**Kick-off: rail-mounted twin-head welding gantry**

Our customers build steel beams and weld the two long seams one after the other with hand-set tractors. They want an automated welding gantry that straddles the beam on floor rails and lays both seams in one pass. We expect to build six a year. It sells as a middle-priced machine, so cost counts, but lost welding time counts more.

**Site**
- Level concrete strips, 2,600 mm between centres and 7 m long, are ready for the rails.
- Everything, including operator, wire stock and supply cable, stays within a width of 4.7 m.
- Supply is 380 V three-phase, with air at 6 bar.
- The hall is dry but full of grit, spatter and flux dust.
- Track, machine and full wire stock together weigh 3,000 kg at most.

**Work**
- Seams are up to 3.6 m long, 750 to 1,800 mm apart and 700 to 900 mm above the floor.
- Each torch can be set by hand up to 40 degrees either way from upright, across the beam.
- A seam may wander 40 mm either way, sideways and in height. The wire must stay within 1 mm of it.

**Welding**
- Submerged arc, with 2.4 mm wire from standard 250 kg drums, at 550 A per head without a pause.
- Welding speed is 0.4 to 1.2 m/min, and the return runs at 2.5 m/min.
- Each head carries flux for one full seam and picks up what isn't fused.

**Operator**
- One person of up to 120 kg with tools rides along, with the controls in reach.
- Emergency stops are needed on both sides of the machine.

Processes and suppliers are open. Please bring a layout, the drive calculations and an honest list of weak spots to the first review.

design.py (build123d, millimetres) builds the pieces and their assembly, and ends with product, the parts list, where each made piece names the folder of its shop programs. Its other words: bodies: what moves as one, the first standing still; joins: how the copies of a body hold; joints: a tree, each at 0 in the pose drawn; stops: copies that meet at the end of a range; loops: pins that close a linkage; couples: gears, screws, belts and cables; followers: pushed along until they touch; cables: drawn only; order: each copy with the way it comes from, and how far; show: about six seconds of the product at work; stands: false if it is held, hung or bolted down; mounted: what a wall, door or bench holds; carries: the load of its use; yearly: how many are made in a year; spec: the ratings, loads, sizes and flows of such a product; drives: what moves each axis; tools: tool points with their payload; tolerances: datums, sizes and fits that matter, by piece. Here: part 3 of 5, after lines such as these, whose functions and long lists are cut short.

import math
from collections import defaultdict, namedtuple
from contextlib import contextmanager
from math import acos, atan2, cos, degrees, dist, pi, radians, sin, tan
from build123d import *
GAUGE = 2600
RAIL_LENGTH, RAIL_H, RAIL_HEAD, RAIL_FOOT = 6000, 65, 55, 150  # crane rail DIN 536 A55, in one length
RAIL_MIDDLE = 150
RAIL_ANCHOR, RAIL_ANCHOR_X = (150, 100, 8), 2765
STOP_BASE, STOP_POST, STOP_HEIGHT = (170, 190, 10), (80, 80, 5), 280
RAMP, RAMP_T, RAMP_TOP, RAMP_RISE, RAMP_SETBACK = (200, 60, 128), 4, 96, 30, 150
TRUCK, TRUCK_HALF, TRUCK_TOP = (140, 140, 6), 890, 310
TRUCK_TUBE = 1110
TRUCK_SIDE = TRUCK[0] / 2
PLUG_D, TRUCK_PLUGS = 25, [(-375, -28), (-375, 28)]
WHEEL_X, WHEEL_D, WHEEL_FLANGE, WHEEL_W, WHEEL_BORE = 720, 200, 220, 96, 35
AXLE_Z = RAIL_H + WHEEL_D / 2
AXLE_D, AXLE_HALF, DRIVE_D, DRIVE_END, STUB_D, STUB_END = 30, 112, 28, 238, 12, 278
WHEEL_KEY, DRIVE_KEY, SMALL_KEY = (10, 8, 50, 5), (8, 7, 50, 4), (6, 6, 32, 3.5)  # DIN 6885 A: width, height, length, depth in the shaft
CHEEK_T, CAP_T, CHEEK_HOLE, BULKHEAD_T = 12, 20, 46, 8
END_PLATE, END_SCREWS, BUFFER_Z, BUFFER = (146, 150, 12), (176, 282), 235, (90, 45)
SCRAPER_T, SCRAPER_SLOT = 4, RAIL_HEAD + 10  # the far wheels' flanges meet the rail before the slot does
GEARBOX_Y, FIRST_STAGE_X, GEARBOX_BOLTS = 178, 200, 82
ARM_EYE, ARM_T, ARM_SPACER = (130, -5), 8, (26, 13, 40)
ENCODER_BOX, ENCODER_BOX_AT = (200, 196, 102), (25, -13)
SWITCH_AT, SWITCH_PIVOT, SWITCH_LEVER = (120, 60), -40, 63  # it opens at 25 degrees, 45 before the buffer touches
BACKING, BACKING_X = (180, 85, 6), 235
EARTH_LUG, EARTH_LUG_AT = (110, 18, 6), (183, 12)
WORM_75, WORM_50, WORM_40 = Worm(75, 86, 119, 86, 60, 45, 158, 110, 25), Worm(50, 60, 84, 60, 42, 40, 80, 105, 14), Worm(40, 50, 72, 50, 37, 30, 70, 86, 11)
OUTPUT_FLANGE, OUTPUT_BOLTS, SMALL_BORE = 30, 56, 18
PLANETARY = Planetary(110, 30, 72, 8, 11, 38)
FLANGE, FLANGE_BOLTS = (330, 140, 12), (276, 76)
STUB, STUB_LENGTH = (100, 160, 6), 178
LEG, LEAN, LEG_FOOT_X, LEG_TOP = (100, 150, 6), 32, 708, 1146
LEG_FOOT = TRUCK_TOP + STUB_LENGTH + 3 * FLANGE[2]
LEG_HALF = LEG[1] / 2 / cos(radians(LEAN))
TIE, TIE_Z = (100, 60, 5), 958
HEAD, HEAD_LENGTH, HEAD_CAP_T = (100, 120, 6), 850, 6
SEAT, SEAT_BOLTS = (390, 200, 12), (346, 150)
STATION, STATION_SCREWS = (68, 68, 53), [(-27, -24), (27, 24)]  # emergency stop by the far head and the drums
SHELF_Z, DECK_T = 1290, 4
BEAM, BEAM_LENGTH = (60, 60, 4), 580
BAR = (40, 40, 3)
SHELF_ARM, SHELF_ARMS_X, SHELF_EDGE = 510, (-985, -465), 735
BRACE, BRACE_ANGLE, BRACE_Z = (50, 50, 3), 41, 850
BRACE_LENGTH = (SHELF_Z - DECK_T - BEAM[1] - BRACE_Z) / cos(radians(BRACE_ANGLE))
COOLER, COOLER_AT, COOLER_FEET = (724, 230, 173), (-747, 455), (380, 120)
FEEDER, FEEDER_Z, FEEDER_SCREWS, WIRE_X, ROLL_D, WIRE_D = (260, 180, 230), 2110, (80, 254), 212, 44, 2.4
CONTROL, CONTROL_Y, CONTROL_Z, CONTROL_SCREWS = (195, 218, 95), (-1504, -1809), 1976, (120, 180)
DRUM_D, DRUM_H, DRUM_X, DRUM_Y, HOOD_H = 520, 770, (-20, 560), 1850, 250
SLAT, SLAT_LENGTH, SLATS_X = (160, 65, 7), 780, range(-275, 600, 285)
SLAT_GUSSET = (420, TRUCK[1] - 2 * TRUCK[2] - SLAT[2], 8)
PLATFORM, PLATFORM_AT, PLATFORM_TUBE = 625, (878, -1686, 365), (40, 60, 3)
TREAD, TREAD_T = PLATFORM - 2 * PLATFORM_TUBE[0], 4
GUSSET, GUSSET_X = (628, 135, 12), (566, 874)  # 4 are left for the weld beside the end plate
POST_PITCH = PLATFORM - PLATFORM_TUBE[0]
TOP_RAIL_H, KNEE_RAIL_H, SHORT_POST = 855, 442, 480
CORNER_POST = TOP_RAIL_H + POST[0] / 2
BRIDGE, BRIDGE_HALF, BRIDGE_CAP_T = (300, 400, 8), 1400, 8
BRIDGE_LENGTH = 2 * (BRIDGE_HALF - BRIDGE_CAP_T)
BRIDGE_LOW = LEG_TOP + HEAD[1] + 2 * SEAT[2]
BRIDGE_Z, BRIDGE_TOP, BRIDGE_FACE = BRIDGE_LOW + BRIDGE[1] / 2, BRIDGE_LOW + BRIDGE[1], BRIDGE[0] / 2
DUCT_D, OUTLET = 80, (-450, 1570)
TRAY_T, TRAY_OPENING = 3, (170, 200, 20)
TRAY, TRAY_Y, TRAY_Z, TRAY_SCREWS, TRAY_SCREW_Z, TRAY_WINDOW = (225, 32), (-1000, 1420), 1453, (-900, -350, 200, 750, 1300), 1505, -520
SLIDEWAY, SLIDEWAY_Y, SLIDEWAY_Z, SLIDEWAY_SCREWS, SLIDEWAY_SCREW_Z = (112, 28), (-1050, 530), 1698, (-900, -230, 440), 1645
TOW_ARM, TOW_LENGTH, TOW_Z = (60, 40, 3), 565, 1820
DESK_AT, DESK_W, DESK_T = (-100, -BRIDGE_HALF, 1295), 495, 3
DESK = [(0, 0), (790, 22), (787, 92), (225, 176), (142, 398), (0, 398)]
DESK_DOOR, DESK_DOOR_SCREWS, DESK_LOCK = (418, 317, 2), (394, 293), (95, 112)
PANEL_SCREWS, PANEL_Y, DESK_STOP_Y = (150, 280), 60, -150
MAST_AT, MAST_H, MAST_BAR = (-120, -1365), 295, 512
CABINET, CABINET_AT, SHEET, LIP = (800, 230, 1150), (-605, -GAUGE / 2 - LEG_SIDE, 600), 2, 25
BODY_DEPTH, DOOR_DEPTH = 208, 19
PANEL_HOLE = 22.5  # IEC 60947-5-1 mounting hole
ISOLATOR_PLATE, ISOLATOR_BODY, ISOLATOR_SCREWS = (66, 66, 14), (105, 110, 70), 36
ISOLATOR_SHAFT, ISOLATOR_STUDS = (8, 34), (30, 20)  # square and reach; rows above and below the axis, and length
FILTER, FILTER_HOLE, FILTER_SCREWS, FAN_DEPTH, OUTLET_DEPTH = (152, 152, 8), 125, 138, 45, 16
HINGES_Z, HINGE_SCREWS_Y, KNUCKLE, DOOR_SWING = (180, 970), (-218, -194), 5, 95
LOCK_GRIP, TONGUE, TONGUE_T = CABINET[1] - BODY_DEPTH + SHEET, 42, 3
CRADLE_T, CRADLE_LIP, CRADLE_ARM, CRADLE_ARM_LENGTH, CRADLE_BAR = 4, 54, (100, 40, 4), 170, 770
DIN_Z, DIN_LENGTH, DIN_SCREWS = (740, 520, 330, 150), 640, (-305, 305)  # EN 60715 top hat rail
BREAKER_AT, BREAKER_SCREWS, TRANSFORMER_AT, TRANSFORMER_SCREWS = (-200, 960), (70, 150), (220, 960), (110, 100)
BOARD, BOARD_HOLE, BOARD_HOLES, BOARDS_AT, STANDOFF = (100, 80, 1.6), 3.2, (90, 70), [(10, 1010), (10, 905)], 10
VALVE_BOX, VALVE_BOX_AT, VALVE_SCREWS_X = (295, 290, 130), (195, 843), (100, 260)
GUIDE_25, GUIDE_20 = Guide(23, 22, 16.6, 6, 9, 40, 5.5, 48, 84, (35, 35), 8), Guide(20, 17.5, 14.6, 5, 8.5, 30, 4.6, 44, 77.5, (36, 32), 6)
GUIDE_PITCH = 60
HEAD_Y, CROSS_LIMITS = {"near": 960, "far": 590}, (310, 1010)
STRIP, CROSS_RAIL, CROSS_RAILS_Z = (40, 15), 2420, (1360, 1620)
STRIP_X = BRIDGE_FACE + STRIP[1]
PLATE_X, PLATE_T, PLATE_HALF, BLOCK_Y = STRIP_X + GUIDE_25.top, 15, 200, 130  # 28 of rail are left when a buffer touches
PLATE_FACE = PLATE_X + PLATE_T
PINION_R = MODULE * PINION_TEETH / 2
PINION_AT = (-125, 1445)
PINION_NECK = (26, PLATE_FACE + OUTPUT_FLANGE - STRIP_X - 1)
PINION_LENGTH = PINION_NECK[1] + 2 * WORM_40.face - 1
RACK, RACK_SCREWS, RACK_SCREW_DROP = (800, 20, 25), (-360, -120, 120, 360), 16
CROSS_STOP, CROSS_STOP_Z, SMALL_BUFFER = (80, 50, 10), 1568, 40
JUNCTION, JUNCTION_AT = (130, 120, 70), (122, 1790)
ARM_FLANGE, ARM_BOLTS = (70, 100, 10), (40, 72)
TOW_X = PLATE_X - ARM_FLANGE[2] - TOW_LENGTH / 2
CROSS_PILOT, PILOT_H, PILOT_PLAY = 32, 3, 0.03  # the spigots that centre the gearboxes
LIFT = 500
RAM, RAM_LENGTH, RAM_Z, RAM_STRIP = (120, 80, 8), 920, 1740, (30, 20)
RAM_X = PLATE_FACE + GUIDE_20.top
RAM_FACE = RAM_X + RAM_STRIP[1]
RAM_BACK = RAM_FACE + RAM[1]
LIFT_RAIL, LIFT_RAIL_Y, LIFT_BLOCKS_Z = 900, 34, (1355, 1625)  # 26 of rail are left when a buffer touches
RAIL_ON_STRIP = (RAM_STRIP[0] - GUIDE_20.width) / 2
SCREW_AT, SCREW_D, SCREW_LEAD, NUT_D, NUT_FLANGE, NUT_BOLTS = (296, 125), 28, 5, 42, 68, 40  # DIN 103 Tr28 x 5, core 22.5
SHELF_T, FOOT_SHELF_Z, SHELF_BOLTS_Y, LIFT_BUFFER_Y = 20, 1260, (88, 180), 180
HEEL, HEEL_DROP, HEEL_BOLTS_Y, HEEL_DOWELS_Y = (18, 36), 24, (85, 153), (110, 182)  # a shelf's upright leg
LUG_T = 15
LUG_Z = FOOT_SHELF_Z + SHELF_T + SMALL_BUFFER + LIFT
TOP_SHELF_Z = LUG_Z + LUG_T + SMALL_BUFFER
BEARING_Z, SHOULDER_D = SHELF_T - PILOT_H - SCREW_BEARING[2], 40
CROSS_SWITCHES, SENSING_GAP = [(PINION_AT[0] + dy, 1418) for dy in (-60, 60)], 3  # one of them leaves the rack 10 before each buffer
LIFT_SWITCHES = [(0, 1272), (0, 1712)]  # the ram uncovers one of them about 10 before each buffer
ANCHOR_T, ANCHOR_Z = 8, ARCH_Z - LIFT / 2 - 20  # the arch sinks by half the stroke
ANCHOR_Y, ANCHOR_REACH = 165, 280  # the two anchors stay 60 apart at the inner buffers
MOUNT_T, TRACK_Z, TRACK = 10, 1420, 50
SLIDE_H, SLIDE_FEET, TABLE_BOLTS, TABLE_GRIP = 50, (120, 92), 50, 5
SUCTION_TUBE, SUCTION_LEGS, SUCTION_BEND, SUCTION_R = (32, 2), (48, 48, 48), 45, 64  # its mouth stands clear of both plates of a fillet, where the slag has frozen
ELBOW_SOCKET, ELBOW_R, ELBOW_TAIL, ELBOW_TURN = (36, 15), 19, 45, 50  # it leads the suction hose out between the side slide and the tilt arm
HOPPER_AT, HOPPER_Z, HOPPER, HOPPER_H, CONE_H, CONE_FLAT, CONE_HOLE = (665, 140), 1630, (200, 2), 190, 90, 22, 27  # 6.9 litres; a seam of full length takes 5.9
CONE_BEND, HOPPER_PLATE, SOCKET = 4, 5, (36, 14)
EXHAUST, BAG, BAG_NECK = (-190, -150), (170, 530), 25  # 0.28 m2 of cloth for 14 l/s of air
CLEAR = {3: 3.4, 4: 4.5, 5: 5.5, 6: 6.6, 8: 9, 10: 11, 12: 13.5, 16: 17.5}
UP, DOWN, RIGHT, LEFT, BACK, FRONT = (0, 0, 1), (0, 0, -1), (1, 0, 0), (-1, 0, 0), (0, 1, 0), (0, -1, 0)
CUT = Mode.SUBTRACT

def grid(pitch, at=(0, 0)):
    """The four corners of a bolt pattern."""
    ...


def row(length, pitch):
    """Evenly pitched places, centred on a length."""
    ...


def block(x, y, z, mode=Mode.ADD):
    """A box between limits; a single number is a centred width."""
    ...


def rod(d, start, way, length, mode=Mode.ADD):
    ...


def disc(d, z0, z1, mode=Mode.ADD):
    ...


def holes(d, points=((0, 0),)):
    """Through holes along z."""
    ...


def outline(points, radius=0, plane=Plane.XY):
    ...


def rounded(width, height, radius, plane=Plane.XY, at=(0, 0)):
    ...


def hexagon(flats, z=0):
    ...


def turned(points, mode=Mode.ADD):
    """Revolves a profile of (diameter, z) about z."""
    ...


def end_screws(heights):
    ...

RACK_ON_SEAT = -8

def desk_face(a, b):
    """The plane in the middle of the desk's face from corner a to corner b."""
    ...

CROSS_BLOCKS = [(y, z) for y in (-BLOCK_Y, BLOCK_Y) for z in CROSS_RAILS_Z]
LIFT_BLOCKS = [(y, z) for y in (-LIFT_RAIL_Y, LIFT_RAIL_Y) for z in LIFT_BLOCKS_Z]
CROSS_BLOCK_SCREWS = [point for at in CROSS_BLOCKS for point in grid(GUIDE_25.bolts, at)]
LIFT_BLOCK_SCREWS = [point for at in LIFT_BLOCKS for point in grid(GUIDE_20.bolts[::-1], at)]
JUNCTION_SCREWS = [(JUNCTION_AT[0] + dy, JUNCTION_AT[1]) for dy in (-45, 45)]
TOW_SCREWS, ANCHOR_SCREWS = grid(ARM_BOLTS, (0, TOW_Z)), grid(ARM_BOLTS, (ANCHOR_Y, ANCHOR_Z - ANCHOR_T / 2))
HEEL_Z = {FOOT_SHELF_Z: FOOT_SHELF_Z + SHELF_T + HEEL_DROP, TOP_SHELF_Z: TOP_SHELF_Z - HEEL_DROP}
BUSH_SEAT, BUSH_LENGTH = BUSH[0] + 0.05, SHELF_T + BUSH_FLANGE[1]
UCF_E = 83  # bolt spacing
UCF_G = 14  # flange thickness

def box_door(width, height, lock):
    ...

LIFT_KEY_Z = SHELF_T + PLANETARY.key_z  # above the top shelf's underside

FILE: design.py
def make_suction_elbow():
    """About the floor of its socket; the hose tail points to +x."""
    (outside, depth), (d, wall) = ELBOW_SOCKET, SUCTION_TUBE
    with BuildPart() as elbow:
        with BuildLine() as path:
            FilletPolyline((0, 0, -depth), (0, 0, ELBOW_R), (ELBOW_TAIL, 0, ELBOW_R), radius=ELBOW_R)
        disc(outside, -depth, wall)
        for size, mode in ((d, Mode.ADD), (d - 2 * wall, CUT)):
            with BuildSketch(Plane.XY.offset(-depth)):
                Circle(size / 2)
            sweep(path=path.line, mode=mode)
        block((-outside / 2 - 8, 0), 12, (-depth, -3))  # lugs
        turned([(0, -depth), (d + 1, -depth), (d, 0.5 - depth), (d, 0), (0, 0)], CUT)
        block((-outside, 0), 1.5, (-depth, -3), CUT)
        rod(4, (-outside / 2 - 4, -9, -9), BACK, 18)  # its screw, across the slit
    return elbow.part


def make_dust_bag():
    (d, length), neck = BAG, SUCTION_TUBE[0]
    with BuildPart() as bag:
        turned([(neck, 0), (neck + 3, 0), (neck + 3, BAG_NECK - 1), (d, 70), (d, length - 20), (d - 40, length), (0, length),
                (0, length - 1.5), (d - 41, length - 1.5), (d - 3, length - 21), (d - 3, 71), (neck, BAG_NECK)])
    return bag.part


# ======== Bought pieces: switchgear. A panel's outer face is z = 0.

def barrel(length=16):
    disc(22, -length, 0)


def make_stop_button():
    with BuildPart() as button:
        turned([(0, 0), (30, 0), (30, 14), (24, 16), (24, 22), (40, 24), (40, 32), (30, 38), (0, 40)])
        barrel()
    return button.part


def make_stop_legend():
    with BuildPart() as legend:
        disc(60, 0, 1.5)
        holes(PANEL_HOLE)
    return legend.part


def make_legend_holder():
    with BuildPart() as holder:
        extrude(rounded(30, 52, 3, at=(0, 10)), 1.5)
        block(24, (18, 33), (1.5, 2.5))
        holes(PANEL_HOLE)
    return holder.part


def make_round_button():
    with BuildPart() as button:
        turned([(0, 0), (29, 0), (29, 9), (24, 10), (22, 15), (0, 16)])
        barrel()
    return button.part


def make_double_button():
    with BuildPart() as button:
        extrude(rounded(28, 48, 5), 9)
        extrude(rounded(22, 18, 3, at=(0, 11)), 13)
        barrel()
    return button.part


def make_off_key():
    with BuildPart() as key:
        extrude(rounded(24, 22, 3, Plane.XY.offset(9), (0, -11)), 6)
    return key.part


def make_contact_block():
    """Screws onto a button's barrel from behind the panel."""
    with BuildPart() as contacts:
        extrude(rounded(32, 42, 3), 48)
        disc(22, 0, 16, CUT)
    return contacts.part


def make_stop_station():
    with BuildPart() as box:
        extrude(rounded(*STATION[:2], 6), STATION[2])
        fillet(box.edges().group_by(Axis.Z)[-1], 2)
        disc(22, STATION[2] - 16, STATION[2], CUT)
        with Locations(*[(x, y, STATION[2]) for x, y in STATION_SCREWS]):
            CounterBoreHole(CLEAR[4] / 2, 4, STATION[2] - 6)
    return box.part


def make_filter(depth):
    """A louvred grille over a filter mat; the deep one holds the fan."""
    with BuildPart() as grille:
        extrude(rounded(*FILTER[:2], 4), FILTER[2])
        extrude(rounded(FILTER_HOLE - 1, FILTER_HOLE - 1, 4), -depth)
        disc(FILTER_HOLE - 8, -depth, 0, CUT)
        holes(CLEAR[5], grid(FILTER_SCREWS))
        with GridLocations(0, 12, 1, 9):
            Box(FILTER_HOLE - 14, 7, 2 * FILTER[2], mode=CUT)
        if depth == FAN_DEPTH:
            disc(44, -depth, 25 - depth)
            with Locations((0, 0, 1 - depth)):
                with GridLocations(0, 9, 1, 13):
                    Box(FILTER_HOLE - 4, 2, 2)  # finger guard
    return grille.part


def make_isolator_plate():
    with BuildPart() as plate:
        extrude(rounded(*ISOLATOR_PLATE[:2], 6), ISOLATOR_PLATE[2])
        holes(PANEL_HOLE)
        with Locations(*[(x, y, ISOLATOR_PLATE[2]) for x, y in grid(ISOLATOR_SCREWS)]):
            CounterBoreHole(CLEAR[4] / 2, 4, 8)
    return plate.part


def make_isolator_knob():
    (square, reach), foot = ISOLATOR_SHAFT, ISOLATOR_PLATE[2] + 0.3
    with BuildPart() as knob:
        turned([(0, 2), (22, 2), (22, foot), (60, foot), (58, foot + 16), (0, foot + 16)])
        extrude(rounded(14, 56, 5, Plane.XY.offset(foot)), 32)
        block(square + 0.1, square + 0.1, (0, reach), CUT)
        holes(CLEAR[4])
        disc(8, reach + 4, foot + 32, CUT)
    return knob.part


def make_isolator_shaft():
    square, reach = ISOLATOR_SHAFT
    with BuildPart() as shaft:
        disc(12, -SHEET - 60, 0)
        block(square, square, (0, reach))
        disc(4, reach - 10, reach, CUT)
    return shaft.part


def make_isolator_switch():
    """Its six shrouded studs are on the back, where the cores have room to bend."""
    depth, (rows, length) = ISOLATOR_BODY[2], ISOLATOR_STUDS
    with BuildPart() as switch:
        extrude(rounded(*ISOLATOR_BODY[:2], 4), depth)
        for x in (-34, 0, 34):
            for y in (-rows, rows):
                rod(24, (x, y, depth), UP, length)
        disc(12.1, 0, 60, CUT)
        for x, y in grid(ISOLATOR_SCREWS):
            rod(4, (x, y, 0), UP, 10, CUT)
    return switch.part


def make_door_lock():
    with BuildPart() as lock:
        extrude(rounded(28, 40, 5), 6)
        barrel(18)
        disc(18, 1, 6, CUT)
        holes(12.1)
    return lock.part


def make_lock_spindle():
    with BuildPart() as spindle:
        turned([(0, 3), (17, 3), (17, 1), (12, 1), (12, -18.1), (16, -18.1), (16, -LOCK_GRIP), (0, -LOCK_GRIP)])
        block(4, 13, (3, 8))
        block(8, 8, (-LOCK_GRIP, 0.3 - TONGUE_T - LOCK_GRIP))
        disc(6, -LOCK_GRIP - TONGUE_T, 9 - LOCK_GRIP, CUT)
    return spindle.part


def make_lock_tongue(grip):
    """Cranked so that it bears on the frame at grip behind the door's face."""
    with BuildPart() as tongue:
        block((-10, 23), 18, (-LOCK_GRIP, -LOCK_GRIP - TONGUE_T))
        block((20, 23), 18, (-grip, -LOCK_GRIP - TONGUE_T))
        half = [(3, -grip), (9, -grip - 2.5), (9, -grip - TONGUE_T)]  # both flanks lead in
        extrude(outline(half + [(-y, z) for y, z in half[::-1]], plane=Plane.YZ.offset(20)), TONGUE - 20)
        block(8.1, 8.1, 4 * LOCK_GRIP, CUT)
    return tongue.part


HINGE_SCREWS = grid((HINGE_SCREWS_Y[1] - HINGE_SCREWS_Y[0], 40))


def hinge_leaf(side, knuckles):
    extrude(rounded(15, 60, 2, at=(12.5 * side, 0)), 3)
    for start, end in knuckles:
        block((0, 8 * side), (start, end), (0, 3))
        rod(9, (0, start, KNUCKLE), BACK, end - start)
    holes(CLEAR[4], HINGE_SCREWS)


def make_fixed_leaf():
    with BuildPart() as leaf:
        hinge_leaf(1, [(-30, -12), (12, 30)])
        rod(3.9, (0, -30, KNUCKLE), BACK, 60)
    return leaf.part


def make_door_leaf():
    with BuildPart() as leaf:
        hinge_leaf(-1, [(-12, 11.8)])
        rod(3.98, (0, -30, KNUCKLE), BACK, 60, CUT)
    return leaf.part


def make_door_gasket():
    """Soft foam 22 high, drawn as the shut door squeezes it to 20"""
    width, depth, height = CABINET
    with BuildPart() as gasket:
        extrude(rounded(width - 14, height - 14, 20), depth - BODY_DEPTH - SHEET)
        extrude(rounded(width - 46, height - 46, 4), depth, mode=CUT)
    return gasket.part


def make_earth_stud():
    with BuildPart() as stud:
        disc(9, 0, 1.5)
        disc(6, 0, 10)
    return stud.part


def make_din_rail():
    half = [(13.5, 0), (13.5, 6.5), (17.5, 6.5), (17.5, 7.5), (12.5, 7.5), (12.5, 1)]
    with BuildPart() as rail:
        extrude(outline(half + [(-y, z) for y, z in half[::-1]], plane=Plane.YZ), DIN_LENGTH / 2, both=True)
        holes(CLEAR[5], [(x, 0) for x in DIN_SCREWS])
    return rail.part


def make_rail_device(width, height, depth, poles):
    """A device that clips on a top hat rail, with a row of terminals above and below its face."""
    with BuildPart() as device:
        block(width, height, (3, 0.7 * depth))
        block(width, 0.6 * height, (3, depth))
        block(0.6 * width, 0.18 * height, (depth, depth + 3))
        block(width, 35, (3, 7.5), CUT)
        with Locations((0, 0, 0.7 * depth)):
            with GridLocations(width / poles, 0.8 * height, poles, 2):
                Box(0.55 * width / poles, 0.1 * height, 10, mode=CUT)
    return device.part


def make_main_breaker():
    with BuildPart() as breaker:
        block(105, 170, (0, 6))
        block(105, 134, (0, 70))
        block(60, 70, (70, 84))
        block(16, (0, 22), (84, 108))
        holes(CLEAR[5], grid(BREAKER_SCREWS))
    return breaker.part


def make_transformer():
    with BuildPart() as transformer:
        block(130, 120, (0, 6))
        block(120, 60, (0, 105))
        extrude(rounded(76, 110, 18, Plane.XY.offset(25)), 60)
        holes(CLEAR[5], grid(TRANSFORMER_SCREWS))
    return transformer.part


def make_standoff():
    with BuildPart() as standoff:
        extrude(hexagon(5.5), STANDOFF)
        disc(3, -6, 0)
        disc(3, STANDOFF - 6, STANDOFF, CUT)
    return standoff.part


def make_touch_panel():
    with BuildPart() as panel:
        extrude(rounded(170, 300, 8), 4)
        extrude(rounded(160, 255, 8), 26)
        extrude(rounded(130, 220, 2, Plane.XY.offset(24)), 2, mode=CUT)
        holes(CLEAR[5], grid(PANEL_SCREWS))
    return panel.part


VALVE_PORTS = (-115, -70, -25, 20, 65, 110)  # four valves, air supply, control cable


def make_valve_box():
    width, height, depth = VALVE_BOX
    with BuildPart() as box:
        extrude(rounded(width, height, 4), depth - 18)
        extrude(rounded(width - 3, height - 3, 3, Plane.XY.offset(1.5)), depth, mode=CUT)
        block((-130, 60), (-90, -50), (1, 40))  # manifold
        for x in VALVE_PORTS[:4]:
            block((x - 11, x + 11), (-95, 10), (40, 70))  # solenoid valves
        for x in VALVE_PORTS:
            rod(18, (x, 1 - height / 2, 55), FRONT, 16)  # bulkhead fittings
        holes(CLEAR[5], [(x - VALVE_BOX_AT[0], TIE_Z - VALVE_BOX_AT[1]) for x in VALVE_SCREWS_X])
    return box.part


def make_valve_door():
    return box_door(*VALVE_BOX[:2], VALVE_BOX[0] / 2 - 40)


# ======== Where each copy goes, in the order of assembly

PLACES, BODIES, JOINS, ORDER = defaultdict(list), defaultdict(list), [], []
JOINTS, COUPLES, LOOPS, FOLLOWERS, DRIVES, STOPS, TOOLS = [], [], [], [], [], [], []
BENCHES = [ORDER]
SIDES = {"near": 1, "far": -1}
TRACK_ENDS = [("far", -1), ("far", 1), ("near", -1)]  # each has a stop, a ramp and a limit switch; the two switches at -x square the gantry


class Frame:
    """Coordinates of a station that the machine has twice, with x or y turned round."""

    def __init__(self, origin=(0, 0, 0), sx=1, sy=1):
        self.origin, self.sx, self.sy = Vector(origin), sx, sy

    def way(self, v):
        x, y, z = v
        return x * self.sx, y * self.sy, z

    def point(self, p):
        return tuple(self.origin + Vector(self.way(p)))

    def at(self, p, z=UP, x=None, flat=None):
        """A place by the piece's z and x axes; in a mirrored frame, a plate of thickness flat is turned over."""
        x = x or (BACK if z[0] else RIGHT)
        if flat is not None and self.sx != self.sy:
            p, z = Vector(p) + Vector(z) * flat, -Vector(z)
        return Plane(self.point(p), self.way(x), self.way(z)).location


WORLD = Frame()


def outward(place):
    return tuple(Plane(place).z_dir)


def on(place, points, z=0):
    """Places on a plate, at a height above its own z = 0."""
    return [place * Pos(x, y, z) for x, y in points]


def under(place, points, z=0):
    return [spot * Rot(180, 0, 0) for spot in on(place, points, z)]


def copy_of(name, place, body):
    PLACES[name].append(place)
    BODIES[body].append(f"{name}-{len(PLACES[name])}")
    return BODIES[body][-1]


def step(names, way, travel):
    """travel is a length along the way, or a list of straight moves outward."""
    how = {"path": [list(move) for move in travel]} if isinstance(travel, list) else {"from": [round(v, 6) for v in way], "travel": travel}
    BENCHES[-1].append({"put": names, **(how if BENCHES[-1] else {})})


def fit(name, place, way=UP, body="gantry", travel=250, **joins):
    """Puts one copy in from a way, and joins it: weld=[...], press=..."""
    copy = copy_of(name, place, body)
    step([copy], way, travel)
    for kind, others in joins.items():
        JOINS.extend([copy, other, kind] for other in ([others] if isinstance(others, str) else others))
    return copy


def fit_all(name, places, body="gantry", travel=70):
    """Puts in several copies together, along the axis of the first."""
    names = [copy_of(name, place, body) for place in places]
    step(names, outward(places[0]), travel)
    return names


def unit(parts, way=UP, travel=250):
    """Puts in the parts (name, place, body) of one bought unit."""
    names = [copy_of(*part) for part in parts]
    step(names, way, travel)
    return names


@contextmanager
def group(name, way=UP, travel=500):
    """What is built aside and then put in as one."""
    BENCHES.append([])
    yield
    ORDER.append({"group": name, "steps": BENCHES.pop()})
    step(["@" + name], way, travel)


def plug_tube(plug, tube, x, body="gantry"):
    """Shuts the end at x of the last tube of this name."""
    place = PLACES[tube][-1] * WORLD.at((x, 0, 0), RIGHT if x > 0 else LEFT)
    fit(plug, place, outward(place), body, 40, press=f"{tube}-{len(PLACES[tube])}")


def clinch(d, places, sheet, body="gantry"):
    JOINS.extend([nut, sheet, "press"] for nut in fit_all(f"Clinch nut M{d}", places, body, 20))


def joint(name, kind, parent, at, axis, **more):
    JOINTS.append({"name": name, "type": kind, "on": parent, "moves": name, "at": list(at), "axis": [round(v, 6) for v in axis], **more})


def geared(name, parent, place, drive, ratio, between):
    joint(name, "hinge", parent, place.position, outward(place))
    COUPLES.append({"follows": name, "drive": drive, "ratio": ratio, "between": between, "unit": True})

def motor_parts(kind, place, body, rotor):
    return [(f"{kind} motor {part}", place, body) for part in ("housing", "cowl", "stator")] + [(f"{kind} motor rotor", place, rotor)]


def side_frame(side):
    return Frame((0, -SIDES[side] * GAUGE / 2, 0), sy=SIDES[side])


def wheel_frame(side, end):
    return Frame((end * WHEEL_X, -SIDES[side] * GAUGE / 2, 0), end, SIDES[side])


def head_frame(side):
    return Frame((0, -SIDES[side] * HEAD_Y[side], 0), sy=SIDES[side])


def stop_x(end):
    return RAIL_MIDDLE + end * (RAIL_LENGTH + STOP_BASE[0]) / 2


def lay_track():
    """The near rail's +x end has only a stop; there the far truck's limit switch takes the power off both drives before the buffers touch."""
    for side in SIDES:
        f = side_frame(side)
        rail = fit("Rail", f.at((RAIL_MIDDLE, 0, 0)), body="track")
        for end in (-1, 1):
            fit("Rail anchor", f.at((RAIL_MIDDLE + end * RAIL_ANCHOR_X, -(RAIL_FOOT + RAIL_ANCHOR[1]) / 2, 0)), body="track", weld=rail)
    for side, end in [*TRACK_ENDS, ("near", 1)]:
        f = side_frame(side)
        with group(f"{side} stop {end + 2}"):
            base = fit("Stop base", f.at((stop_x(end), 0, 0)), body="track")
            fit("Stop post", f.at((stop_x(end), 0, STOP_BASE[2] + STOP_HEIGHT / 2), RIGHT, UP), body="track", weld=base)
            plug_tube("Post plug", "Stop post", STOP_HEIGHT / 2, "track")
        if (side, end) in TRACK_ENDS:
            fit("Trip ramp", f.at((stop_x(end) - end * RAMP_SETBACK, TRUCK_SIDE + 27, 0), UP, (-SIDES[side], 0, 0)), body="track")


def weld_platform(cheek):
    x, y, top = PLATFORM_AT
    half, low = POST_PITCH / 2, top - PLATFORM_TUBE[1]
    gussets = [fit("Platform gusset", WORLD.at((gx, -GAUGE / 2 - TRUCK_SIDE, low), RIGHT), FRONT, weld=cheek) for gx in GUSSET_X]
    with group("platform"):
        sides = []
        for turn in (0, 90, 180, 270):
            place = Pos(x, y, (top + low) / 2) * Rot(0, 0, turn) * WORLD.at((0, -half, 0), FRONT)
            sides.append(fit("Platform side", place, outward(place), weld=sides[-1:] + sides[:turn == 270]))
        joist = fit("Platform joist", WORLD.at((x, y, top - 1 - TREAD_T - BAR[1] / 2), UP, BACK), weld=sides[::2])
        fit("Tread plate", Pos(x, y, top - 1 - TREAD_T), weld=sides + [joist])
        corner = fit("Corner post", WORLD.at((x + half, y + half, top + CORNER_POST / 2), LEFT, UP), weld=sides[1:3])
        knee = top + KNEE_RAIL_H
        rail = fit("Knee rail", Pos(x, y + half, knee), LEFT, weld=corner)
        hoop = fit("Handrail", Pos(x - half, y + half, top), LEFT, weld=[corner, rail] + sides[2:])
        rail = fit("Knee rail", WORLD.at((x + half, y, knee), UP, BACK), FRONT, weld=corner)
        fit("Handrail", WORLD.at((x + half, y - half, top), UP, BACK), FRONT, weld=[corner, rail] + sides[:2])
        rail = fit("Knee rail", WORLD.at((x - half, y, knee), UP, BACK), FRONT, weld=hoop)
        short = fit("Short post", WORLD.at((x - half, y - half, top + SHORT_POST / 2), LEFT, UP), FRONT, weld=[rail] + sides[::3])
        fit("Post cap", Pos(x + half, y + half, top + CORNER_POST), weld=corner)
        fit("Post cap", Pos(x - half, y - half, top + SHORT_POST), weld=short)
    JOINS.extend([[gussets[0], sides[3], "weld"], [gussets[1], sides[0], "weld"], [gussets[1], sides[2], "weld"]])


def weld_drum_deck(tube, cheek, cap):
    """The last slat stands on the wheel housing."""
    root, slats = GAUGE / 2 + TRUCK_SIDE, []
    for x in SLATS_X:
        walls = [tube] if x < TRUCK_TUBE / 2 else [cheek, cap, tube]
        slats.append(fit("Drum slat", WORLD.at((x, root + SLAT_LENGTH / 2, TRUCK_TOP), DOWN, BACK), BACK, weld=walls))
        fit("Slat gusset", WORLD.at((x - SLAT_GUSSET[2] / 2, root, TRUCK_TOP - SLAT[2]), RIGHT), DOWN, weld=[slats[-1], *walls[:2]])
    fit("Drum deck", Pos(sum(DRUM_X) / 2, DRUM_Y + 10, TRUCK_TOP), weld=slats)


def fit_wheel(side, end):
    """The driven wheels are those at the -x end."""
    f, body = wheel_frame(side, end), f"{side} {'drive' if end < 0 else 'idler'} wheel"
    out, hub = f.way(FRONT), f.at((0, 0, AXLE_Z), FRONT, UP)
    wheel = fit("Wheel" if side == "far" else "Floating wheel", hub, DOWN, body)
    with group(body + " axle", out):
        shaft = fit("Drive axle" if end < 0 else "Idler axle", hub, body=body)
        fit("Wheel key", f.at((0, 0, AXLE_Z + WHEEL_BORE / 2 - WHEEL_KEY[3]), UP, BACK), body=body, press=shaft)
    for way in (FRONT, BACK):
        fit_all("Wheel spacer", [f.at((0, way[1] * WHEEL_W / 2, AXLE_Z), way)], body, 300)
        seat = f.at((0, way[1] * TRUCK_SIDE, AXLE_Z), way, (way[1] * f.sx * f.sy, 0, 0))
        *_, ring = unit([("Bearing housing", seat, "gantry"), ("Bearing outer ring", seat, "gantry"), ("Bearing inner ring", seat, body)], f.way(way))
        JOINS.append([ring, shaft, "press"])
        fit_all("Bolt M10x25", on(seat, grid(UCF_E), UCF_G))
    plate = f.at((TRUCK_HALF - WHEEL_X, 0, BUFFER_Z), RIGHT, (0, f.sx * f.sy, 0))
    fit("End plate", plate, outward(plate))
    fit_all("Screw M6x25", on(plate, end_screws(END_SCREWS[1:]), END_PLATE[2]))
    if side == "far":
        fit_all("Rail scraper", on(plate, [(0, 0)], END_PLATE[2]))
    fit_all("Screw M6x25", on(plate, end_screws(END_SCREWS[:1]), END_PLATE[2] + SCRAPER_T * (side == "far")))
    fit_all("Truck buffer", on(plate, [(0, 0)], END_PLATE[2]))
    joint(body, "hinge", "gantry", hub.position, BACK)
    COUPLES.append({"follows": body, "drive": "travel", "ratio": round(degrees(2 / WHEEL_D), 3),
                    "between": [wheel, f"Rail-{1 if side == 'near' else 2}"], "friction": True})
    return shaft


def drive_frame(side):
    """About the driven axle; the far drive is the near one turned half round."""
    return Frame((-WHEEL_X, -SIDES[side] * GAUGE / 2, AXLE_Z), SIDES[side], SIDES[side])


def travel_motor_place(side):
    z = WORM_75.centres - SIDES[side] * WORM_50.centres
    return drive_frame(side).at((FIRST_STAGE_X, -GEARBOX_Y - WORM_50.inlet, z), BACK)


def fit_travel_drive(side, shaft):
    f, arm = drive_frame(side), wheel_frame(side, -1)
    wheel, worm, rotor, out = f"{side} drive wheel", f"{side} travel worm", f"{side} travel rotor", f.way(FRONT)
    fit("Drive key", f.at((0, -GEARBOX_Y, DRIVE_D / 2 - DRIVE_KEY[3]), UP, BACK), body=wheel, travel=30, press=shaft)
    inner = WORM_75.face - GEARBOX_Y
    eye = (ARM_EYE[0], -TRUCK_SIDE, AXLE_Z + ARM_EYE[1])
    fit_all("Arm spacer", [arm.at(eye, FRONT)])
    with group(f"{side} travel drive", out):
        parts = unit([("Main gear case", f.at((0, -GEARBOX_Y, 0), FRONT), "gantry"),
                      ("Main worm wheel", f.at((0, -GEARBOX_Y, 0), FRONT, UP), wheel),
                      ("Main worm", f.at((0, -GEARBOX_Y, WORM_75.centres), RIGHT), worm),
                      ("First gear case", f.at((FIRST_STAGE_X, -GEARBOX_Y, WORM_75.centres), (SIDES[side], 0, 0), FRONT), "gantry"),
                      *motor_parts("Travel", travel_motor_place(side), "gantry", rotor)])
        fit("Torque arm", arm.at((0, inner + ARM_T, AXLE_Z), FRONT, flat=ARM_T), f.way(BACK))
        fit_all("Bolt M8x20", on(f.at((0, inner + ARM_T, 0), BACK), grid(GEARBOX_BOLTS)))
    fit_all("Bolt M12x60", [arm.at((eye[0], inner, eye[2]), FRONT)])
    face = f.at((0, -GEARBOX_Y - WORM_75.face, 0), FRONT)
    boxed = side == "near"
    if boxed:
        fit("Encoder box", face, out)
    seat = face * Pos(0, 0, 1.5 * boxed)
    _, hub = unit([("Encoder", seat, "gantry"), ("Encoder hub", seat, wheel)], out)
    JOINS.append([hub, shaft, "clamp"])
    fit_all("Bolt M8x12", on(seat, grid(GEARBOX_BOLTS), 1.5), travel=110)
    if boxed:
        door = face * Pos(*ENCODER_BOX_AT, ENCODER_BOX[2] - 18)
        unit([("Encoder box door", door, "gantry"), ("Encoder box lock", door * Pos(ENCODER_BOX[0] / 2 - 40, 0, 18), "gantry")], out)
    geared(worm, "gantry", PLACES["Main worm"][-1], wheel, 30, [parts[2], parts[1]])
    geared(rotor, "gantry", travel_motor_place(side), worm, 10, [parts[-1], parts[2]])
    DRIVES.append({"joint": "travel", "by": parts[-2:], "rated": 1000, "peak": 1500, "speed": 47.8})


def fit_limit_switch(side, end):
    seat = side_frame(side).at((end * (WHEEL_X + SWITCH_AT[0]), TRUCK_SIDE, AXLE_Z + SWITCH_AT[1]), BACK, (-SIDES[side], 0, 0))
    name, pivot = f"{side} {'left' if end < 0 else 'right'} limit lever", seat * Pos(0, SWITCH_PIVOT)
    _, lever = unit([("Limit switch", seat, "gantry"), ("Switch lever", pivot, name)], outward(seat))
    fit_all("Screw M5x35", on(seat, [(0, -20), (0, 20)], 28))
    joint(name, "hinge", "gantry", (pivot * Pos(0, 0, 18)).position, (0, end, 0), range=[0, 60])
    FOLLOWERS.append({"joint": name, "between": [lever, f"Trip ramp-{TRACK_ENDS.index((side, end)) + 1}"], "toward": -1})


def build_truck(side):
    f, cheeks = side_frame(side), {}
    with group(f"{side} truck"):
        tube = fit("Truck tube", f.at((0, 0, TRUCK_TOP - TRUCK[1] / 2)))
        for end in (-1, 1):
            e = wheel_frame(side, end)
            cheeks[end] = fit("Drive cheek" if end < 0 else "Cheek", e.at((0, CHEEK_T - TRUCK_SIDE, AXLE_Z), FRONT, flat=CHEEK_T), e.way(RIGHT), weld=tube)
            inner = fit("Switch cheek" if (side, end) in TRACK_ENDS else "Cheek", e.at((0, TRUCK_SIDE, AXLE_Z), FRONT, flat=CHEEK_T), e.way(RIGHT), weld=tube)
            walls = [fit("Truck bulkhead", e.at((x - WHEEL_X, 0, TRUCK_TOP - (TRUCK[1] + CAP_T) / 2), RIGHT), weld=[cheeks[end], inner])
                     for x in (TRUCK_TUBE / 2, TRUCK_HALF - BULKHEAD_T - 14)]
            JOINS.append([walls[0], tube, "weld"])
            cap = fit("Wheel cap", e.at((0, 0, TRUCK_TOP - CAP_T)), weld=[tube, cheeks[end], inner])
        if side == "near":
            lug = f.at((*EARTH_LUG_AT, TRUCK_TOP + EARTH_LUG[1] / 2), FRONT)
            fit("Earth lug", lug, weld=tube)
            weld_platform(cheeks[1])
            fit_all("Screw M6x8", under(lug, [(0, 0)]))
            for x, y in TRUCK_PLUGS:
                fit("Hole plug", f.at((x, y, TRUCK_TOP)), press=tube)
        else:
            for x in (-BACKING_X, BACKING_X):
                fit("Backing plate", f.at((x, TRUCK_SIDE, TRUCK_TOP - TRUCK[1] / 2 - 5), BACK), f.way(BACK), weld=tube)
            weld_drum_deck(tube, cheeks[1], cap)
        for end in (-1, 1):
            if (side, end) in TRACK_ENDS:
                fit_limit_switch(side, end)
        drive_axle = fit_wheel(side, -1)
        fit_wheel(side, 1)
        fit_travel_drive(side, drive_axle)


def leg_x(z):
    return LEG_FOOT_X - (z - LEG_FOOT) * tan(radians(LEAN))


def weld_shelf(f, leg, cap):
    under_deck, inward = SHELF_Z - DECK_T, f.way(BACK)
    beam = fit("Shelf beam", f.at((-HEAD_LENGTH / 2 - HEAD_CAP_T - BEAM_LENGTH / 2, 0, under_deck - BEAM[1] / 2)), LEFT, weld=cap)
    s, c = sin(radians(BRACE_ANGLE)), cos(radians(BRACE_ANGLE))
    middle = (-leg_x(BRACE_Z) - LEG_HALF - s * BRACE_LENGTH / 2, 0, BRACE_Z + c * BRACE_LENGTH / 2)
    fit("Shelf brace", f.at(middle, (c, 0, s), (-s, 0, c)), inward, weld=[beam, leg])
    level = under_deck - BAR[1] / 2
    arms = [fit("Shelf arm", f.at((x, (BEAM[0] + SHELF_ARM) / 2, level), UP, BACK), inward, weld=beam) for x in SHELF_ARMS_X]
    edge = fit("Shelf edge", f.at((COOLER_AT[0], (BEAM[0] + BAR[0]) / 2 + SHELF_ARM, level)), inward, weld=arms)
    fit("Shelf deck", f.at((0, 0, under_deck), flat=DECK_T), weld=[beam, edge] + arms)


def weld_cradle(leg):
    x, y, z = CABINET_AT
    level = z - CRADLE_T - BAR[1] / 2
    arm = fit("Cradle arm", WORLD.at((-leg_x(level), y - CRADLE_ARM_LENGTH / 2, level), UP, BACK), FRONT, weld=leg)
    bar = fit("Cradle bar", Pos(x - 12, y - CRADLE_ARM_LENGTH - BAR[0] / 2, level), FRONT, weld=arm)
    fit("Cabinet tray", Pos(x, y, z - CRADLE_T), FRONT, weld=[arm, bar])


def build_side_frame(side):
    f, ends = side_frame(side), [wheel_frame(side, end) for end in (-1, 1)]
    holes_out = Frame(f.origin, f.sy, f.sy)
    t = FLANGE[2]
    for number, e in enumerate(ends, 1):
        with group(f"{side} stub {number}"):
            foot = fit("Leg flange", e.at((0, 0, TRUCK_TOP)))
            stub = fit("Stub leg", e.at((0, 0, TRUCK_TOP + t + STUB_LENGTH / 2), RIGHT, UP), weld=foot)
            fit("Leg flange", e.at((0, 0, LEG_FOOT - 2 * t)), weld=stub)
        fit_all("Bolt M16x30", on(e.at((0, 0, TRUCK_TOP + t)), grid(FLANGE_BOLTS)), travel=[(0, 0, 35), f.way((0, 300, 0))])
    with group(f"{side} side frame"):
        legs, middle = [], (LEG_FOOT + LEG_TOP) / 2
        s, c = sin(radians(LEAN)), cos(radians(LEAN))
        head = fit("Leg head", holes_out.at((0, 0, LEG_TOP + HEAD[1] / 2)))
        caps = [fit(name, WORLD.at(f.point((end * HEAD_LENGTH / 2, 0, LEG_TOP + HEAD[1] / 2)), (end, 0, 0), (0, end, 0)), (end, 0, 0), weld=head)
                for name, end in (("Shelf root", -1), ("Head cap" if side == "near" else "Far head cap", 1))]
        seat = fit("Bridge seat", f.at((0, 0, LEG_TOP + HEAD[1])), weld=head)
        for e in ends:
            legs.append(fit("Leg", e.at((leg_x(middle) - WHEEL_X, 0, middle), (c, 0, s), (-s, 0, c)), DOWN, weld=head))
            fit("Leg flange", e.at((0, 0, LEG_FOOT - t)), DOWN, weld=legs[-1])
        fit("Leg tie", holes_out.at((0, 0, TIE_Z)), BACK, weld=legs)
        weld_shelf(f, legs[0], caps[0])
        if side == "near":
            weld_cradle(legs[0])
        for end in (-1, 1):
            fit("Dowel 10x24", f.at((end * SEAT_BOLTS[0] / 2, 0, LEG_TOP + HEAD[1])), press=seat)
            plug_tube("Bar plug", "Shelf edge", end * SHELF_EDGE / 2)
        plug_tube("Beam plug", "Shelf beam", -BEAM_LENGTH / 2)
        if side == "near":
            plug_tube("Bar plug", "Cradle bar", -CRADLE_BAR / 2)
    for e in ends:
        fit_all("Bolt M16x45", under(e.at((0, 0, LEG_FOOT - 2 * t)), grid(FLANGE_BOLTS)), travel=50)
        fit_all("Nut M16", [place * Rot(0, 0, 30) for place in on(e.at((0, 0, LEG_FOOT)), grid(FLANGE_BOLTS))], travel=23)


DESK_PLACE = Pos(DESK_AT) * Pos(0, -DESK_W / 2)
DESK_FLOOR = DESK_PLACE * Plane((0, 0, 0), desk_face(0, 1).x_dir, desk_face(0, 1).z_dir).location
DESK_BACK = DESK_PLACE * WORLD.at((DESK_T, 0, DESK[5][1] / 2), LEFT, FRONT)
DESK_PANEL = DESK_PLACE * desk_face(4, 3).location
GATE_Z = HOPPER_Z - HOPPER[1] - SOCKET[1]
RACK_Y = sum(CROSS_LIMITS) / 2 - PINION_AT[0]
RACK_Z = PINION_AT[1] - PINION_R


def weld_desk(cap):
    with group("desk", FRONT):
        root = fit("Desk root", WORLD.at(DESK_AT, FRONT))
        with group("desk back", FRONT):
            back = fit("Desk back", DESK_BACK, weld=root)
            clinch(5, under(DESK_BACK, grid(DESK_DOOR_SCREWS)), back)
        with group("desk hood", FRONT, 520):
            hood = fit("Desk hood", DESK_PLACE, weld=[root, back])
            clinch(5, under(DESK_PANEL, grid(PANEL_SCREWS, (0, PANEL_Y)), -DESK_T), hood)
        floor = fit("Desk floor", DESK_FLOOR, FRONT, travel=520, weld=[root, back, hood])
        fit("Desk side", WORLD.at(DESK_AT, FRONT) * Pos(0, 0, DESK_W - DESK_T), FRONT, weld=[back, hood, floor])
        fit("Desk top", DESK_PLACE * desk_face(3, 2).location, weld=hood)
    JOINS.append([root, cap, "weld"])


def weld_mast(beam):
    x, y = MAST_AT
    mast = fit("Mast", WORLD.at((x, y, BRIDGE_TOP + MAST_H / 2), BACK, UP), weld=beam)
    bar = fit("Mast bar", WORLD.at((x, y - MAST_BAR / 2, BRIDGE_TOP + MAST_H), UP, FRONT), FRONT, weld=mast)
    for at in CONTROL_Y:
        fit("Control bracket", WORLD.at((x + BAR[0] / 2, at, CONTROL_Z), RIGHT), RIGHT, weld=bar)


def build_bridge():
    strips = [WORLD.at((BRIDGE_FACE, 0, z), RIGHT) for z in CROSS_RAILS_Z]
    stops = [(-sign * (limit + way * (PLATE_HALF + SMALL_BUFFER)), sign * way) for sign in SIDES.values() for limit, way in zip(CROSS_LIMITS, (-1, 1))]
    with group("bridge", travel=900):
        beam = fit("Bridge beam", WORLD.at((0, 0, BRIDGE_Z), UP, BACK))
        caps = [fit("Bridge cap", WORLD.at((0, way[1] * BRIDGE_LENGTH / 2, BRIDGE_Z), way), way, weld=beam) for way in (FRONT, BACK)]
        for side in SIDES:
            fit("Bridge seat", side_frame(side).at((0, 0, BRIDGE_LOW - SEAT[2])), DOWN, weld=beam)
            fit("Rack seat", WORLD.at((BRIDGE_FACE, -SIDES[side] * RACK_Y, RACK_Z - RACK_SCREW_DROP - RACK_ON_SEAT), RIGHT), RIGHT, weld=beam)
        for strip in strips:
            fit("Guide strip", strip, RIGHT, weld=beam)
        for y, facing in stops:
            fit("Cross stop", WORLD.at((BRIDGE_FACE, y, CROSS_STOP_Z), (0, -facing, 0)), RIGHT, weld=beam)
        weld_desk(caps[0])
        weld_mast(beam)
        plug_tube("Bar plug", "Mast bar", MAST_BAR / 2)
        for at, way, wall in (((0, -BRIDGE_HALF - DESK_T, BRIDGE_Z), FRONT, caps[0]), ((0, BRIDGE_HALF, BRIDGE_Z), BACK, caps[1]), ((-BRIDGE_FACE, *OUTLET), LEFT, beam)):
            fit("Edge grommet", WORLD.at(at, way), travel=[Vector(way) * 120, (-300, 0, 0)], press=wall)
    for side in SIDES:
        seat = side_frame(side).at((0, 0, BRIDGE_LOW))
        fit_all("Bolt M12x40", on(seat, grid(SEAT_BOLTS)))
        fit_all("Nut M12", under(seat, grid(SEAT_BOLTS), -2 * SEAT[2]), travel=25)
    for strip in strips:
        fit("Cross rail", strip * Pos(0, 0, STRIP[1]), RIGHT)
        fit_all("Screw M6x25", on(strip, [(x, 0) for x in row(CROSS_RAIL, GUIDE_PITCH)], STRIP[1] + GUIDE_25.height - GUIDE_25.sink))
    for side in SIDES:
        f, rack = head_frame(side), WORLD.at((STRIP_X, -SIDES[side] * RACK_Y, RACK_Z), RIGHT)
        fit("Rack", rack, RIGHT)
        fit_all("Screw M6x30", on(rack, [(x, -RACK_SCREW_DROP) for x in RACK_SCREWS], RACK[1]))
        for y, z in CROSS_BLOCKS[::-1]:
            fit("Cross block", f.at((STRIP_X, y, z), RIGHT), body=f"{side} cross", travel=[f.way((0, HEAD_Y[side] - y - CROSS_RAIL / 2 - 50, 0)), (300, 0, 0)])
    for y, facing in stops:
        fit_all("Axis buffer", [WORLD.at((PLATE_X + PLATE_T / 2, y, CROSS_STOP_Z), (0, facing, 0))], travel=15)
    for name, z, places, screw_z in (("Chain tray", TRAY_Z, TRAY_SCREWS, TRAY_SCREW_Z), ("Chain slideway", SLIDEWAY_Z, SLIDEWAY_SCREWS, SLIDEWAY_SCREW_Z)):
        fit(name, Pos(-BRIDGE_FACE, 0, z), LEFT)
        fit_all("Bolt M8x12", [WORLD.at((-BRIDGE_FACE - TRAY_T, y, screw_z), LEFT) for y in places])
    fit("Window grommet", Pos(-BRIDGE_FACE - TRAY[0] / 2, TRAY_WINDOW, TRAY_Z + TRAY_T), travel=40, press="Chain tray-1")


def cross_motor_place(side):
    return head_frame(side).at((PLATE_FACE + OUTPUT_FLANGE + WORM_40.face, PINION_AT[0] - WORM_40.inlet, PINION_AT[1] + WORM_40.centres), BACK)


def lift_motor_place(side):
    return head_frame(side).at((*SCREW_AT, TOP_SHELF_Z + SHELF_T + PLANETARY.length), DOWN, BACK)


def build_carriage(side, number):
    f, body, pinion, rotor = head_frame(side), f"{side} cross", f"{side} pinion", f"{side} cross rotor"
    rolled = SIDES[side] * (HEAD_Y[side] - PINION_AT[0] - RACK_Y) / PINION_R
    shaft = WORLD.at(f.point((STRIP_X + 1, *PINION_AT)), RIGHT, (0, sin(rolled), -cos(rolled)))
    middle = PINION_NECK[1] + WORM_40.face
    with group(f"{side} carriage", RIGHT, 800):
        plate = fit("Carriage plate", f.at((PLATE_X, 0, BRIDGE_Z), RIGHT, flat=PLATE_T), body=body)
        with group(f"{side} tow arm", LEFT):
            flange = fit("Arm flange", f.at((PLATE_X, 0, TOW_Z), LEFT), body=body)
            fit("Tow arm", f.at((TOW_X, 0, TOW_Z)), LEFT, body, weld=flange)
            plug_tube("Arm plug", "Tow arm", -TOW_LENGTH / 2, body)
        fit_all("Screw M8x22", [f.at((PLATE_X - ARM_FLANGE[2], y, z), LEFT) for y, z in TOW_SCREWS], body)
        with group(f"{side} chain anchor", RIGHT):
            flange = fit("Arm flange", f.at((PLATE_FACE, ANCHOR_Y, ANCHOR_Z - ANCHOR_T / 2), RIGHT), body=body)
            fit("Chain anchor", f.at((*SCREW_AT, ANCHOR_Z - ANCHOR_T), flat=ANCHOR_T), RIGHT, body, weld=flange)
        fit_all("Screw M8x22", [f.at((PLATE_FACE + ARM_FLANGE[2], y, z), RIGHT) for y, z in ANCHOR_SCREWS], body)
        for y, z in LIFT_BLOCKS:
            fit("Lift block", f.at((RAM_X, y, z), LEFT, UP), RIGHT, body)
        fit_all("Screw M5x20", [f.at((PLATE_X, y, z), LEFT) for y, z in LIFT_BLOCK_SCREWS], body)
        fit_all("Proximity switch", [f.at((STRIP_X + RACK[1] + SENSING_GAP, *at), LEFT) for at in CROSS_SWITCHES], body)
        fit_all("Proximity switch", [f.at((RAM_FACE - SENSING_GAP, *at), RIGHT) for at in LIFT_SWITCHES], body)
        fit_all("Switch nut", [f.at((PLATE_FACE, *at), RIGHT) for at in CROSS_SWITCHES + LIFT_SWITCHES], body, 50)
        parts = unit([("Cross gear flange", f.at((PLATE_FACE, *PINION_AT), RIGHT), body),
                      ("Cross gear case", f.at((STRIP_X + 1 + middle, *PINION_AT), LEFT, FRONT, flat=0), body),
                      ("Cross worm wheel", shaft * Pos(0, 0, middle), pinion),
                      *motor_parts("Cross", cross_motor_place(side), body, rotor)], RIGHT)
        fit_all("Screw M6x25", [f.at((PLATE_X, y, z), LEFT) for y, z in grid(OUTPUT_BOLTS, PINION_AT)], body)
        with group(pinion + " shaft", LEFT, 200):
            teeth = fit("Pinion shaft", shaft, body=pinion)
            key = shaft * WORLD.at((SMALL_BORE / 2 - SMALL_KEY[3], 0, middle), RIGHT, UP)
            fit("Small key", key, outward(key), pinion, press=teeth)
        fit_all("Shaft washer", on(shaft, [(0, 0)], PINION_LENGTH + 1), pinion)
        fit_all("Screw M6x16", on(shaft, [(0, 0)], PINION_LENGTH + 4), pinion)
        fit("Junction box", f.at((PLATE_X, *JUNCTION_AT), LEFT), LEFT, body)
        fit_all("Screw M5x22", [f.at((PLATE_FACE, y, z), RIGHT) for y, z in JUNCTION_SCREWS], body)
    fit_all("Screw M6x22", [f.at((PLATE_FACE, y, z), RIGHT) for y, z in CROSS_BLOCK_SCREWS], body)
    inner, outer = (HEAD_Y[side] - limit for limit in CROSS_LIMITS)
    joint(body, "slide", "gantry", f.point((STRIP_X, 0, BRIDGE_Z)), f.way(BACK), range=[outer, inner])
    STOPS.extend({"joint": body, "at": at, "between": [plate, f"Axis buffer-{2 * number + k}"]} for k, at in ((-1, inner), (0, outer)))
    joint(pinion, "hinge", body, shaft.position, RIGHT)
    COUPLES.append({"follows": pinion, "drive": body, "ratio": -SIDES[side] * degrees(1 / PINION_R), "between": [teeth, f"Rack-{number}"]})
    geared(rotor, body, cross_motor_place(side), pinion, 100, [parts[-1], parts[2]])
    DRIVES.append({"joint": body, "by": parts[-2:], "rated": 500, "peak": 1000, "speed": 33})


def build_lift(side):
    f, carriage, body, screw, rotor = head_frame(side), f"{side} cross", f"{side} lift", f"{side} lift screw", f"{side} lift rotor"
    face = f.at((RAM_X, 0, RAM_Z), LEFT, UP)
    with group(f"{side} ram", travel=1000):
        ram = fit("Ram", face * Pos(0, 0, -RAM_STRIP[1] - RAM[1] / 2), body=body)
        for turn in (0, 180):
            fit("Ram strip", face * Rot(0, 0, turn) * Pos(0, LIFT_RAIL_Y - RAIL_ON_STRIP, -RAM_STRIP[1]), LEFT, body, weld=ram)
        lug = fit("Nut lug", f.at((*SCREW_AT, LUG_Z), flat=LUG_T), f.way(BACK), body, weld=ram)
        fit("Head plate", f.at((RAM_BACK, 0, TRACK_Z), RIGHT, flat=MOUNT_T), RIGHT, body, weld=ram)
        fit("Feeder plate", f.at((RAM_BACK, 0, FEEDER_Z), RIGHT), RIGHT, body, weld=ram)
        plug_tube("Ram plug", "Ram", RAM_LENGTH / 2, body)
        for rail in on(face, [(0, -LIFT_RAIL_Y), (0, LIFT_RAIL_Y)]):
            fit("Lift rail", rail, LEFT, body)
            fit_all("Screw M5x20", on(rail, [(x, 0) for x in row(LIFT_RAIL, GUIDE_PITCH)], GUIDE_20.height - GUIDE_20.sink), body)
    top = f.at((*SCREW_AT, TOP_SHELF_Z))
    spindle, nut = unit([("Lead screw", top, screw), ("Lead nut", f.at((*SCREW_AT, LUG_Z)), body)], DOWN, 800)
    fit_all("Screw M5x25", under(f.at((*SCREW_AT, LUG_Z)), grid(NUT_BOLTS), -12), body)  # the nut finds its place in the lug by the screw
    for name, z, way, at in (("Foot shelf", FOOT_SHELF_Z, DOWN, -LIFT), ("Top shelf", TOP_SHELF_Z, UP, 0)):
        with group(f"{side} {name.lower()}", way, 250):
            shelf = fit(name if side == "near" else f"Far {name.lower()}", f.at((*SCREW_AT, z + SHELF_T * (way == DOWN)), way), body=carriage)
            if way == DOWN:
                fit("Screw bush", f.at((*SCREW_AT, z + BUSH_LENGTH), DOWN), body=carriage, press=shelf)
            else:
                seat = top * Pos(0, 0, BEARING_Z)
                unit([("Screw bearing", seat, carriage), ("Screw bearing ring", seat, screw)])
            buffer, = fit_all("Axis buffer", [f.at((SCREW_AT[0], LIFT_BUFFER_Y, z + SHELF_T * (way == DOWN)), (0, 0, -way[2]))], carriage)
        for y in HEEL_DOWELS_Y:
            fit("Dowel 6x30", f.at((PLATE_FACE + HEEL[0] - 30, y, HEEL_Z[z]), RIGHT), RIGHT, carriage, [(32, 0, 0), f.way((0, 250, 0))], press=shelf)
        fit_all("Screw M8x30", [f.at((PLATE_FACE + HEEL[0], y, HEEL_Z[z]), RIGHT) for y in HEEL_BOLTS_Y], carriage, 35)
        fit_all("Screw M8x30", [f.at((PLATE_X, y, z + SHELF_T / 2), LEFT) for y in SHELF_BOLTS_Y], carriage, 35)
        STOPS.append({"joint": body, "at": at, "between": [lug, buffer]})
    above, gear = top * Pos(0, 0, SHELF_T), top * Pos(0, 0, LIFT_KEY_Z)
    fit("Lock nut", above * Pos(0, 0, -PILOT_H), body=screw)
    fit("Small key", gear * WORLD.at((SMALL_BORE / 2 - SMALL_KEY[3], 0, 0), RIGHT, UP), RIGHT, screw, 30, press=spindle)
    parts = unit([("Lift gear case", above, carriage), ("Lift planet carrier", above, screw), *motor_parts("Lift", lift_motor_place(side), carriage, rotor)], travel=400)
    fit_all("Screw M6x30", under(top, grid(OUTPUT_BOLTS)), carriage, [(0, 0, -31), f.way((0, 250, 0))])
    joint(body, "slide", carriage, f.point((RAM_X, 0, BRIDGE_Z)), UP, range=[-LIFT, 0])
    geared(screw, carriage, top, body, -360 / SCREW_LEAD, [spindle, nut])
    geared(rotor, carriage, lift_motor_place(side), screw, 10, [parts[-1], parts[1]])
    DRIVES.append({"joint": body, "by": parts[-2:], "rated": 1500, "peak": 3000, "speed": 11, "brake": True})


def fit_slide(place, parent, body):
    parts = unit([("Slide base", place, parent), ("Slide table", place, body)], travel=[(20, 0, 0), (0, 0, -500)])
    fit_all("Screw M5x16", on(place, grid(SLIDE_FEET), 8), parent)
    joint(body, "slide", parent, (place * Pos(0, 0, 20)).position, Plane(place).x_dir, range=[-TRACK, TRACK])
    STOPS.extend({"joint": body, "at": at, "between": parts[::-1]} for at in (-TRACK, TRACK))
    DRIVES.append({"joint": body, "by": parts, "rated": 400, "peak": 600, "speed": 20, "brake": True})
    return place * Pos(0, 0, SLIDE_H)
